**Background**

Drivers of single and paired carriage horses need a curb bit for everyday harness work. It lies across the tongue, hangs from the bridle and has a curb chain behind the jaw. One bit must suit both a quiet horse and a strong one, because the same horse is often driven by several people. We expect to sell 1,500 a year of this size, at a middle price.

**Goals**

- The driver can set each rein for a direct pull or for several strengths of curb action. The mildest lever ratio is under 0.8 and the strongest is between 1.75 and 2.25.
- Each side follows its rein when the horse is turned, by at least 50° either way from square, freely and without grease.
- The bit presses broadly on the tongue and doesn't pinch tongue or lips.
- The curb can be set and taken off by hand, in steps of no more than 20 mm, and doesn't shake off when slack. On a medium jaw it comes taut when the bit has turned about 45°.

**Constraints**

- Mouth width: 120.7 mm (trade size 4 3/4 inch), within 1.5 mm.
- Reins are 19 mm wide and up to 3 mm thick. Bridle cheek straps are 12 mm wide.
- No more than 14 mm thick where it crosses the tongue, which is 30 to 50 mm wide.
- No more than 160 mm from top to bottom, and 450 g complete.
- Steady driving puts 20 to 50 N in each rein. A hard check puts 150 N in each, at the strongest setting, and must not break the bit or bend it visibly.
- It is chewed, wet with saliva and rain, and dragged through grit. No lead or cadmium, no coating that can chip, and no sharp edge against the horse.
- The maker is a small non-ferrous foundry with a finishing shop. It doesn't pour nickel silver and doesn't make chain.

## Design

**What a hard check does to the bit**

The reins pull back below the mouth, the curb pulls back above it, and the tongue holds the bar between them. At a ratio of 2, 150 N in a rein becomes 300 N in the curb on that side. The bar then carries 150 + 300 = 450 N at each end. This case sizes nearly everything. Steady driving, at 50 N or less, is a third of it.

**Lever lengths within 160 mm**

The ratio is the rein's distance below the bar over the curb's distance above it. I put the top eye's centre 39 mm above the bar and three rein slots 24, 51 and 78 mm below it. That gives ratios of 0.62, 1.31 and 2.0. An upper arm of 50 mm would need the last slot at 100 mm, and with the same ends the cheek would be about 175 mm long. This one is 143 mm.

For the direct pull, each cheek has a full ring centred only 2.5 mm below the bar, so a rein on it has a ratio of about 0.06.

**A bar that can't fold**

A jointed mouth gives the tongue room, but it closes on the tongue like a nutcracker under curb load. A straight bar doesn't fold, but it presses first on the middle of the tongue. I choose one solid bar with a gentle bow. Its ends slope at 10° and its middle stands 8 mm off the line of the pivots, with the hollow toward the tongue.

The bar is 13 mm round. On a tongue 50 mm wide, the bending moment at the middle is 450 × (65.1 − 12.5) = 23,700 Nmm. Over a section modulus of 216 mm³ that is 110 MPa, and on a 30 mm tongue it is 120 MPa. A 12 mm bar would leave the tongue 1 mm more room, but it would reach 140 and 153 MPa and have no elastic margin.

**Bronze for the mouth and cheeks**

Lead-free phosphor bronze can be cast here, polishes well and needs no coating. As cast it yields at about 150 MPa, so a hard check uses up to four fifths of the bar's elastic strength.

**Where to split the swivel**

Each cheek turns on an upright journal in a head at the end of the bar. The cheek is wider than the journal both above and below, so either the cheek or the head must come apart.

Splitting the cheek means a separate pin let into post and shank. The post is 9.5 mm thick. An 8 mm pin would leave walls of 0.75 mm. A 6 mm pin that carried only half of the lever's 11.7 Nm would see 5,850 / 21.2 = 276 MPa.

So I split the head. The cheek is one solid casting with an 8 mm journal. The head is a fork, 11 mm wide and open at the end of the bar. The journal slides in sideways, and a plug brazed in behind it completes the ball and the 8.2 mm bore. Rein and curb pull to the rear, against an arm of the fork, with 5.4 mm of metal behind the bore at mid-height. The braze only keeps the journal from coming out at the end.

**The ring as a second load path**

The full lever moment is 150 × 78 = 11,700 Nmm. On the journal alone, with a modulus of 50 mm³, that is 233 MPa. A thicker journal doesn't help: at 9 mm it would leave a step of only 0.25 mm under the post to seat on.

The ring solves this. It joins the post above the head to the shank below it, and so bridges the journal. I estimate that it takes two fifths of the moment, which leaves about 140 MPa in the journal. The ring is 4.2 mm thick at its sides and swells toward its roots, where it bends most. It is 54 mm across.

**Seats and swing**

The post ends in a cone that seats in a 60° countersink, 9.2 mm wide, at the top of the head. The lower countersink rests on the journal's R1.5 root at the shank. Together they leave about 0.6 mm of play along the journal, so the mouth doesn't slide up and down.

The swing stops when the ring meets the bar. Ring and bar together need about 20° beside the bar's centre line, and the 10° slope adds to one side and takes from the other. From square the cheek turns 60° one way and 80° the other.

**Slots and eye**

The slots are 21 × 4.5 mm, with 6 mm of metal between them. The shank tapers from 12 × 8.7 mm to 9 × 5.4 mm, since the moment falls toward the tip. The eye is 14.4 mm wide inside, for the 12 mm strap, and its 4 mm section thickens into the neck.

**Curb chain and hooks**

The chain is bought: 9 inch, double link, 2.5 mm stainless wire, welded and polished. Its links are twisted so that it lies flat. Three longer end links on each side can go over the hook, and each step is 17.5 mm.

The hooks are 4 mm stainless wire, drawn quarter hard to yield at about 500 MPa. The loop in the eye is only bent shut, so one side of it carries everything: 300 × 7 / 6.28 + 300 / 12.6 = 358 MPa. With 3.5 mm wire it would be about 530 MPa. The throat is 2.8 mm, so the 2.5 mm link passes by hand but doesn't easily shake out. The bills face away from the horse, which makes a left and a right hook.

**Making 1,500 a year**

Mouthpiece, cheek and plug are investment cast. Sand casting would leave seams to grind, and milling from solid would turn most of the metal into chips. The cheek has a flat parting, with ring, eye and slots open along the pull of the die. It is the same piece on both sides, so one wax die makes all 3,000. The journal and its two seats would run rough as cast, so they are smoothed with abrasive cord, passed through the ring, before assembly.

The mouthpiece is fed through pads on its heavy heads. The pads are milled off, the bores drilled and the forks milled open. The plug is gated on a flank, and both flanks are ground to leave 0.1 mm a side for the braze. The hooks are bent from wire and barrel polished, with their loops still open.

**Order of assembly**

1. Coat a journal with stop-off, wrap it in a paper shim and slide it into its fork, with the cheek square to the bar.
2. Pass the plug in through the ring and torch braze it with cadmium-free silver alloy. Repeat on the other side.
3. Pickle, dress the seams and polish. Check that both cheeks fall under their own weight.
4. Close a hook through each eye, bill outward.
5. Twist the chain flat and hang an end link on each hook.

**Check against the brief**

- Lever ratios: met, 0.62 (under 0.8) to 2.0 (between 1.75 and 2.25), with a direct pull on the ring.
- Swing: met, 60° and 80° where 50° is asked. Free movement is to be tested on each bit.
- Tongue and lips: the bar is solid and bowed. Pinching at the swivel is to be tested.
- Curb: steps met, at 17.5 mm against 20 mm. Holding when slack and tautness at 45° are to be tested on horses; a small jaw will need a shorter chain.
- Mouth width: met as drawn, 120.7 mm between the posts. Castings are to be gauged to within 1.5 mm.
- Reins and straps: met, with 21 × 4.5 mm slots for 19 × 3 mm reins and a 14.4 mm eye for 12 mm straps.
- Thickness on the tongue: met, 13 mm of the 14 allowed.
- Height: met, 143 mm of 160.
- Mass: met as drawn, about 420 g of 450. The first castings are to be weighed.
- Lead, cadmium and coatings: met, with lead-free bronze, bare stainless steel and cadmium-free braze.
- Saliva, rain and grit: neither metal needs a coating, but wear and jamming of the ungreased swivels aren't shown. They are to be tested with wet grit before release.
- Steady driving at 50 N: about 40 MPa in the bar and 47 MPa in the journal, well below yield. Fatigue at the journal's lower root is still to be worked out.
- Edges: the post's lower edge is R0.5 and the slots are R0.7; the dressed seams and hook tips are to be checked by hand.
- Hard check at 150 N: to be tested. The bar keeps a fifth of its elastic strength in hand, but the cheeks and the chain have no margin on first yield. I expect the ring's roots, the journal's lower root and the end links to reach yield or pass it slightly, while no section yields through. By estimate that takes about 220 N a rein in the chain and 260 N in the cheek, so a bolting horse could bend the bit. Any part that breaks or visibly bends in the test at 150 N must be made stronger before release: the cheek by thicker ring roots, which also relieve the journal, and the chain by thicker wire, with a wider hook throat to suit. The test has to show where the metal is needed, so the model has none added to the cheeks or chain yet, and only about 30 g is free for that.
- Price: not costed. Castings, machining, brazing and chain are to be priced before release.

One more weak spot is the play along the journal. At the ends of the casting scatter it may reach about 1.1 mm, and smoothing the seats doesn't take that away. The test for pinching at the swivel is therefore to include the loosest bits. If they pinch, the countersinks must be cut shallower, to suit each cheek.

design.py (build123d, millimetres) builds the pieces and their assembly, and ends with product, the parts list, where each made piece names the folder of its shop programs. Its other words: bodies: what moves as one, the first standing still; joins: how the copies of a body hold; joints: a tree, each at 0 in the pose drawn; after: joints that move first; holds_by: the pair that keeps a setting, or hand, or load; lifted: off the floor for this move; stops: copies that meet at the end of a range; followers: pushed along until they touch; order: each copy with the way it comes from, and how far; show: about six seconds of the product at work; stands: false if it is held, hung or bolted down; set: formed after fitting; slack: loose by nature, but captive; pushed: stays until it is moved on; in_place: wound, tied or threaded where it sits; yearly: how many are made in a year; spec: the ratings, loads, sizes and flows of such a product; turn: leaves its place by turning.

FILE: design.py
"""Liverpool driving bit: mullen mouth, swivel cheeks with three rein slots, double curb chain on two hooks."""
import math
from functools import cache

from build123d import *


# Mouthpiece: x runs along the bar, y along the pivots
MOUTH, BAR_D = 120.7, 13
BAR_SLOPE, BAR_STRAIGHT = 10, 26  # the mullen bow: slope and length of its straight ends
HEAD_D, HEAD_H, HEAD_BLEND, HEAD_EDGE = 19, 14.5, 24, 3.3
# Each head is a fork, open at the end of the bar: its arms take the reins, and a brazed plug shuts the cheek's journal in
BORE_D, FORK_W, BRAZE_GAP = 8.2, 11, 0.1
SINK_D, SINK_ANGLE = 9.2, 60  # both mouths of a bore clear the journal's roots, and the post's cone seats in the upper one
SINK_SLOPE = math.tan(math.radians(SINK_ANGLE / 2))
FORK_X = math.sqrt(FORK_W ** 2 - BORE_D ** 2) / 2  # centre of the plug's round seat, which meets the bore at its widest

# Cheek, one casting: y runs up the journal from the middle of the bar, z through the slots
GAP = HEAD_H + 0.8
JOURNAL_D, POST_ROOT, SHANK_ROOT = BORE_D - 0.2, 0.8, 1.5  # radii at the journal's two ends
POST_D, POST_EDGE, POST_TOP, NECK_D, NECK_TOP = 9.5, 0.5, 22, 6, 30
RING_R, RING_Y, RING_D = 25, -2.5, 4.2
RING_TOP_D, RING_FOOT_D = 5.7, 4.7  # on the axis; one even swell toward each root
EYE_Y, EYE_RX, EYE_RY, EYE_ARC = 39, 9.2, 6.2, 220
EYE_D, EYE_ROOT_D, EYE_ROOT = 4, 8.4, 28
SHANK_END, SHANK_W, TIP_W = -96, 12, 9
SHANK_T, TIP_T = 8.7, 5.4
SHANK_EDGE, TIP_EDGE, SHOULDER_EDGE, SLOT_EDGE, RING_BLEND, NECK_BLEND = 3, 2.5, 1.7, 0.7, 4, 4
SLOTS, SLOT_L, SLOT_W, SLOT_Y, SLOT_PITCH = 3, 21, 4.5, -24, 27  # for 19 mm reins
PIVOT_X = (MOUTH + POST_D) / 2

# Curb hooks, a handed pair, of wire drawn quarter hard (500 MPa at yield)
HOOK_WIRE, LOOP_R, LOOP_ARC, HOOK_NECK_R = 4, 7, 316, 6
CRANK, HOOK_SHANK, HOOK_R, HOOK_ARC, HOOK_BILL = 20, 18, 5, 200, 7.5
EASY_R, FLARE, HOOK_TIP, TIP_CHAMFER = 6, 35, 2, 1
BILL_TURN = 75  # about the shank, so that the tip faces away from the horse

# Curb chain, bought finished; a link's length and width are those of the wire's centre line
WIRE, LINK_R, TWIST = 2.5, 6, 90
CHAIN_LINK, END_LINK, FLY_R = (17.5, 15), (20, 15.5), 8.3

HEIGHT, TILT = 18, 9
FOLD_LEFT, FOLD_RIGHT = 30, 12
SQUARE, FOLD_STOPS = 90, (10.5, 149.5)  # the ring meets the bar at either stop
CHAIN_OUT = 35
HOOKS = [(-68.4, 33.6, 19.9, 23, -2, 41), (70.9, 34, 21.3, -26, -7, 45)]
END_LINKS = [
    (-54.5, 0.1, 5.1, -44, 3, 2), (-43.9, -13.6, 5.8, -47, -8, -15), (-33.8, -26.8, 9.4, -53, -3, 58),
    (44.1, -26.3, 6.3, -43, -17, -9), (49.5, -10.8, 6.7, 63, 12, 31), (58.9, 0.8, 5.4, 143, -1, -5),
]
CHAIN_LINKS = [
    (-34.8, -40.1, 6, -20, -9, -11), (-30, -41.4, 5.5, -23, 9, -2), (-24, -48, 5.1, -40, 9, 3),
    (-20, -52.2, 5, -45, 5, 5), (-16.1, -59.5, 4.6, -60, -10, -11), (-11.6, -64.7, 5.5, -43, -5, -16),
    (-6.5, -69.9, 5, -23, 0, -6), (0.6, -73.2, 5.3, 4, -15, -9), (7.4, -72, 5, 11, -7, -7),
    (13.5, -67.4, 5.4, 44, 1, -4), (18.9, -64.2, 6.3, 72, -24, -10), (19.2, -55.4, 6, 62, 2, -14),
    (22.2, -50.1, 6.3, 50, 14, -5), (27.7, -43.4, 8.2, 38, 29, 20), (34.1, -43.6, 7.9, 65, -41, -11),
    (34.2, -33.3, 5.9, 76, -3, 13), (39.7, -33.6, 8.1, 54, 20, 5),
]
FLY_LINK = (3.6, -84.4, 3.5, 67, -1, 15)


@cache
def mouthpiece_body():
    ball, bar = HEAD_D / 2, BAR_D / 2
    flare = Vector(-math.sqrt((ball + HEAD_BLEND) ** 2 - (bar + HEAD_BLEND) ** 2), bar)
    meet = (flare + Vector(0, HEAD_BLEND)).normalized() * ball
    end = Plane(Pos(PIVOT_X, 0, 0) * Rot(0, -BAR_SLOPE, 0))
    joint = end.from_local_coords((-BAR_STRAIGHT, 0))
    bow_centre = (0, 0, joint.Z + joint.X / math.tan(math.radians(BAR_SLOPE)))
    with BuildPart() as body:
        with BuildSketch(end):
            with BuildLine():
                Polyline((ball, 0), (-BAR_STRAIGHT, 0), (-BAR_STRAIGHT, bar), flare)
                TangentArc(flare, meet, tangent=(1, 0))
                RadiusArc(meet, (ball, 0), ball)
            make_face()
        revolve(axis=Axis(end.origin, end.x_dir))
        Box(2 * MOUTH, HEAD_H, 2 * HEAD_D, mode=Mode.INTERSECT)
        fillet(body.faces().filter_by(Axis.Y).edges(), HEAD_EDGE)
        root = body.faces().sort_by(Axis.X)[0]
        mirror(about=Plane.YZ)
        revolve(root, Axis(bow_centre, (0, 1, 0)), 2 * BAR_SLOPE)
    return body.part


def fork_mouth(gap=0):
    """What the plug fills in the right head, less the gap for the braze."""
    with BuildSketch(Plane.XZ) as mouth:
        with Locations((PIVOT_X + FORK_X + HEAD_D / 2, 0)):
            SlotCenterToCenter(HEAD_D, FORK_W - 2 * gap)
    return mouth.sketch


@cache
def bored_body():
    with BuildPart() as body:
        add(mouthpiece_body())
        with Locations([side.offset(HEAD_H / 2) for side in (Plane.XZ, -Plane.XZ)]), PolarLocations(PIVOT_X, 2):
            CounterSinkHole(BORE_D / 2, SINK_D / 2, counter_sink_angle=SINK_ANGLE)
    return body.part


def make_mouthpiece():
    with BuildPart() as mouthpiece:
        add(bored_body())
        extrude([fork_mouth().face(), fork_mouth().face().mirror(Plane.YZ)], HEAD_H, both=True, mode=Mode.SUBTRACT)
    return mouthpiece.part


def make_head_plug():
    """Completes ball and bore of the head."""
    with BuildPart() as plug:
        extrude(fork_mouth(BRAZE_GAP), HEAD_H, both=True)
        add(bored_body(), mode=Mode.INTERSECT)
    return plug.part.translate((-PIVOT_X, 0, 0), transform=True)


def across(path, u):
    return Plane(path @ u, x_dir=(0, 0, 1), z_dir=path % u)


@cache
def eye(sections=12):
    """Takes the bridle's cheek strap and the curb hook; its fork thickens into the neck."""
    with BuildPart() as part:
        with BuildLine():
            bow = EllipticalCenterArc((0, EYE_Y), EYE_RX, EYE_RY, start_angle=90 - EYE_ARC / 2, arc_size=EYE_ARC)
            fork = Spline(bow @ 1, (0, EYE_ROOT), bow @ 0, tangents=(bow % 1, bow % 0))
        for k in range(sections + 1):
            with BuildSketch(across(fork, k / sections)):
                Circle((EYE_D + (EYE_ROOT_D - EYE_D) * math.sin(math.pi * k / sections) ** 3) / 2)
        loft()
        with BuildSketch(across(fork, 1)):
            Circle(EYE_D / 2)
        sweep(path=bow)
    return part.part


def ring(sections=12):
    """Shares the lever's moment with the journal, and thickens toward its roots, where it bends most."""
    with BuildPart() as part:
        with BuildLine():
            half = CenterArc((0, RING_Y), RING_R, -90, 180)
        for k in range(sections + 1):
            height = 2 * k / sections - 1
            with BuildSketch(across(half, k / sections)):
                Circle((RING_D + ((RING_TOP_D if height > 0 else RING_FOOT_D) - RING_D) * height ** 2) / 2)
        loft()
        mirror(about=Plane.YZ)
    return part.part


def make_cheek():
    shoulder, tip = GAP / 2, SHANK_END + TIP_W / 2
    cone_root, cone_rim = ((shoulder + (d - SINK_D) / 2 / SINK_SLOPE, d / 2) for d in (JOURNAL_D, POST_D))
    with BuildPart() as cheek:
        # Shank, tapered in width and thickness, and round at its tip
        for y, section in (-shoulder, (SHANK_W, SHANK_T, SHANK_EDGE)), (tip, (TIP_W, TIP_T, TIP_EDGE)):
            with BuildSketch(Plane.XZ.offset(-y)):
                RectangleRounded(*section)
        loft()
        fillet(cheek.faces().sort_by(Axis.Y)[-1].edges(), SHOULDER_EDGE)
        with BuildSketch(Plane.XZ.offset(-tip)):
            RectangleRounded(TIP_W, TIP_T, TIP_EDGE)
            split(bisect_by=Plane.YZ)
        revolve(axis=Axis((0, tip, 0), (0, 0, -1)), revolution_arc=180)
        # Journal and post
        with BuildSketch(Plane.YZ) as post:
            with BuildLine():
                Polyline((NECK_TOP, NECK_D / 2), (NECK_TOP, 0), (-shoulder - SHOULDER_EDGE, 0), (-shoulder - SHOULDER_EDGE, JOURNAL_D / 2),
                         cone_root, cone_rim, (POST_TOP, POST_D / 2))
                TangentArc((POST_TOP, POST_D / 2), (NECK_TOP, NECK_D / 2), tangent=(1, 0))
            make_face()
            fillet(post.vertices().sort_by_distance(cone_rim)[0], POST_EDGE)
            fillet(post.vertices().sort_by_distance(cone_root)[0], POST_ROOT)
        revolve(axis=Axis.Y)
        fillet(cheek.edges(Select.NEW), SHANK_ROOT)
        # Ring and eye
        add(ring())
        fillet(cheek.edges(Select.NEW), RING_BLEND)
        add(eye())
        fillet(cheek.edges(Select.NEW), NECK_BLEND)
        # Rein slots
        with BuildSketch(), Locations([(0, SLOT_Y - k * SLOT_PITCH) for k in range(SLOTS)]):
            SlotOverall(SLOT_L, SLOT_W, rotation=90)
        extrude(amount=SHANK_T, both=True, mode=Mode.SUBTRACT)
        fillet([e for e in cheek.edges(Select.NEW) if abs(e.center().Z) > 1], SLOT_EDGE)
    return cheek.part


def bent_wire(line, d):
    with BuildPart() as part:
        for edge in line.edges():
            with BuildSketch(Plane(edge @ 0, z_dir=edge % 0)):
                Circle(d / 2)
            sweep(path=edge)
    return part.part


def hook_line(hand, opened=0):
    """Loop, cranked shank, hook and flared tip; opened: degrees of the loop that are left straight until it is in the eye."""
    neck = math.degrees(math.acos(HOOK_NECK_R / (LOOP_R + HOOK_NECK_R)))
    with BuildLine() as loop:
        arc = CenterArc((0, 0), LOOP_R, 270 - hand * (90 - neck + LOOP_ARC - opened), hand * (LOOP_ARC - opened))
        if opened:
            Line(arc @ 0 - arc % 0 * LOOP_R * math.radians(opened), arc @ 0)
        arc = JernArc(arc @ 1, arc % 1, HOOK_NECK_R, -hand * neck)
    with BuildLine() as crank:
        bend = JernArc(((arc @ 1).Y, 0), (-1, 0), EASY_R, -CRANK)
        Line(bend @ 1, bend @ 1 + bend % 1 * HOOK_SHANK)
    with BuildLine() as bill:
        point, heading = Vector(), Vector(1, 0)
        for radius, angle, length in (HOOK_R, -HOOK_ARC, HOOK_BILL), (EASY_R, FLARE, HOOK_TIP):
            arc = JernArc(point, heading, radius, angle)
            point, heading = arc @ 1 + arc % 1 * length, arc % 1
            Line(arc @ 1, point)
    shank = Plane.YZ * Pos(bend @ 1 + bend % 1 * HOOK_SHANK) * Rot(0, 0, 180 - CRANK) * Rot(hand * BILL_TURN, 0, 0)
    return Wire([*loop.edges(), *(Plane.YZ * crank.line).edges(), *(shank * bill.line).edges()])


def curb_hook(hand, opened=0):
    with BuildPart() as hook:
        add(bent_wire(hook_line(hand, opened), HOOK_WIRE))
        chamfer(hook.faces().filter_by(GeomType.PLANE).edges(), TIP_CHAMFER)
    return hook.part


def make_left_curb_hook():
    return curb_hook(1)


def make_right_curb_hook():
    return curb_hook(-1)


def link_line(length, width):
    """An oval whose ends are twisted against each other, so that the chain lies flat."""
    x, y, z = length / 2, width / 2, width / 2 * math.tan(math.radians(TWIST / 2))
    return FilletPolyline((x, y, -z), (x, -y, z), (-x, -y, -z), (-x, y, z), radius=LINK_R, close=True).wire()


def make_end_link():
    return bent_wire(link_line(*END_LINK), WIRE)


def make_chain_link():
    return bent_wire(link_line(*CHAIN_LINK), WIRE)


def make_fly_link():
    with BuildPart() as link:
        Torus(FLY_R, WIRE / 2)
    return link.part


def lying(pose):
    return Location(pose[:3], pose[3:], Intrinsic.ZYX)


BIT = Pos(0, 0, HEIGHT) * Rot(TILT, 0, 0)
LEFT = BIT * Pos(-PIVOT_X, 0, 0) * Rot(0, -FOLD_LEFT, 0)
RIGHT = BIT * Pos(PIVOT_X, 0, 0) * Rot(0, FOLD_RIGHT, 0)

if __name__ == "__main__":
    cheek, plug, end_link, chain_link = make_cheek(), make_head_plug(), make_end_link(), make_chain_link()
    assembly = Compound(children=[
        BIT * make_mouthpiece(),  # Mouthpiece-1
        *[place * cheek for place in (LEFT, RIGHT)],  # Cheek
        *[BIT * Rot(0, angle, 0) * Pos(PIVOT_X, 0, 0) * plug for angle in (180, 0)],  # Head plug
        lying(HOOKS[0]) * make_left_curb_hook(),  # Left curb hook-1
        lying(HOOKS[1]) * make_right_curb_hook(),  # Right curb hook-1
        *[lying(pose) * end_link for pose in END_LINKS],  # End link
        *[lying(pose) * chain_link for pose in CHAIN_LINKS],  # Chain link
        lying(FLY_LINK) * make_fly_link(),  # Fly link-1
    ])


def at(place, *point):
    return (place * Pos(*point)).position


def along(*way):
    return Vector(way).rotate(Axis.X, TILT)


def folds(left, right):
    return {"left swivel": left - FOLD_LEFT, "right swivel": right - FOLD_RIGHT}


ALLOY = "phosphor bronze"
STAINLESS = "stainless steel 304"
YELLOW, GREY = "#a39c74 polished brass", "stainless steel"
CURB_CHAIN = {"bought": "double-link curb chain 9 inch, 2.5 mm stainless wire, welded and polished, with fly link", "material": STAINLESS, "finish": GREY}
REIN = 150  # newtons in each rein, in a hard check
BOTTOM_SLOT = SLOT_Y - (SLOTS - 1) * SLOT_PITCH
ENDS = [f"End link-{n + 1}" for n in range(len(END_LINKS))]
DOUBLES = [f"Chain link-{n + 1}" for n in range(len(CHAIN_LINKS))]
CHAIN = ENDS[:3] + DOUBLES + ENDS[3:]
SIDES = [("left", 1, LEFT, FOLD_LEFT, -1), ("right", 2, RIGHT, FOLD_RIGHT, 1)]

product = {
    "name": "Liverpool driving bit",
    "yearly": 1500,
    "pieces": {
        "Mouthpiece": {"folder": "mouthpiece", "material": ALLOY, "finish": YELLOW},
        "Cheek": {"folder": "cheek", "material": ALLOY, "finish": YELLOW},
        "Head plug": {"folder": "head_plug", "material": ALLOY, "finish": YELLOW},
        "Left curb hook": {"folder": "left_curb_hook", "material": STAINLESS, "finish": GREY, "set": True},
        "Right curb hook": {"folder": "right_curb_hook", "material": STAINLESS, "finish": GREY, "set": True},
        "End link": CURB_CHAIN,
        "Chain link": CURB_CHAIN,
        "Fly link": CURB_CHAIN,
    },
    "bodies": {
        "mouthpiece": ["Mouthpiece-1", "Head plug-1", "Head plug-2"],
        "left cheek": ["Cheek-1"],
        "right cheek": ["Cheek-2"],
        "chain": [*CHAIN, "Fly link-1"],
        "left hook": ["Left curb hook-1"],
        "right hook": ["Right curb hook-1"],
    },
    "joins": [
        # Torch brazed with cadmium-free silver alloy; stop-off and a paper shim keep the journal free; the bit is polished after that
        ["Head plug-1", "Mouthpiece-1", "solder"], ["Head plug-2", "Mouthpiece-1", "solder"],
        # Each double link passes through two neighbours on either side
        *[[a, b, "linked"] for a, b in [*zip(CHAIN, CHAIN[1:]), *zip(CHAIN[2:-2], CHAIN[4:-2])]],
        *[["Fly link-1", link, "linked"] for link in DOUBLES[7:9]],
    ],
    "joints": [
        *[{"name": f"{side} swivel", "type": "hinge", "on": "mouthpiece", "moves": f"{side} cheek", "at": place.position, "axis": along(0, way, 0),
           "range": [stop - fold for stop in FOLD_STOPS], "after": {"chain": CHAIN_OUT}, "holds_by": "hand", "lifted": True} for side, _, place, fold, way in SIDES],
        {"name": "chain", "type": "hinge", "on": "mouthpiece", "moves": "chain", "at": at(BIT, 0, 34, -4), "axis": [1, 0, 0], "slack": True, "lifted": True},
        {"name": "left hook", "type": "hinge", "on": "chain", "moves": "left hook", "at": at(BIT, -64, 0, -12), "axis": along(6, 9, 20), "slack": True},
        {"name": "right hook", "type": "hinge", "on": "chain", "moves": "right hook", "at": at(BIT, 72, -5, -12), "axis": along(-6, 6, 20), "slack": True},
    ],
    "followers": [{"joint": f"{side} hook", "between": [f"{side.title()} curb hook-1", f"Cheek-{n}"], "pushed": True} for side, n, *_ in SIDES],
    "stops": [{"joint": f"{side} swivel", "at": stop - fold, "between": [f"Cheek-{n}", "Mouthpiece-1"]} for side, n, _, fold, _ in SIDES for stop in FOLD_STOPS],
    "order": [
        {"put": ["Mouthpiece-1"]},
        # Each cheek, held square to the bar, slides into its fork, and the plug follows through the ring
        *[{"put": [f"Cheek-{n}"], "turn": {"at": place.position, "axis": along(0, way, 0), "angle": SQUARE - fold}, "from": [way, 0, 0], "travel": 40}
          for _, n, place, fold, way in SIDES],
        *[{"put": [f"Head plug-{n}"], "path": [[way * HEAD_D / 2, 0, 0], along(0, 0, 40)]} for _, n, _, _, way in SIDES],
        {"put": ["Left curb hook-1"], "turn": {"at": [-68, 37, 25], "axis": [2, 1, -1], "angle": 123}, "from": [-1, -3, 2], "travel": 60},
        {"put": ["Right curb hook-1"], "turn": {"at": [0, 34, 23], "axis": [1, 0, 0], "angle": 65}, "from": [3, -2, 2], "travel": 60},
        # The chain comes linked, butt welded and polished from its maker
        {"group": "curb chain", "steps": [{"put": [link], "in_place": "opened"} for link in [*CHAIN, "Fly link-1"]]},
        {"put": ["@curb chain"], "in_place": "threaded"},  # an end link is slipped over each hook, and lifts off again by hand
    ],
    "show": [
        {"move": {"chain": CHAIN_OUT}, "seconds": 1},
        {"move": folds(SQUARE, SQUARE), "seconds": 1.2},
        {"move": folds(SQUARE + 55, SQUARE - 45), "seconds": 1},
        {"move": folds(SQUARE - 45, SQUARE + 55), "seconds": 1.2},
        {"move": folds(FOLD_LEFT, FOLD_RIGHT), "seconds": 1.2},
        {"move": {"chain": 0}, "seconds": 0.8},
    ],
    "stands": False,  # it hangs in the bridle
    # The rein in the bottom slot and the chain at the eye both pull back, about the bar
    "spec": {"grams": 420, "loads": [
        {"on": f"Cheek-{n}", "newtons": REIN * abs(BOTTOM_SLOT / y), "way": place.x_axis.direction * -way, "at": at(place, 0, y)}
        for _, n, place, _, way in SIDES for y in (BOTTOM_SLOT, EYE_Y)]},
}
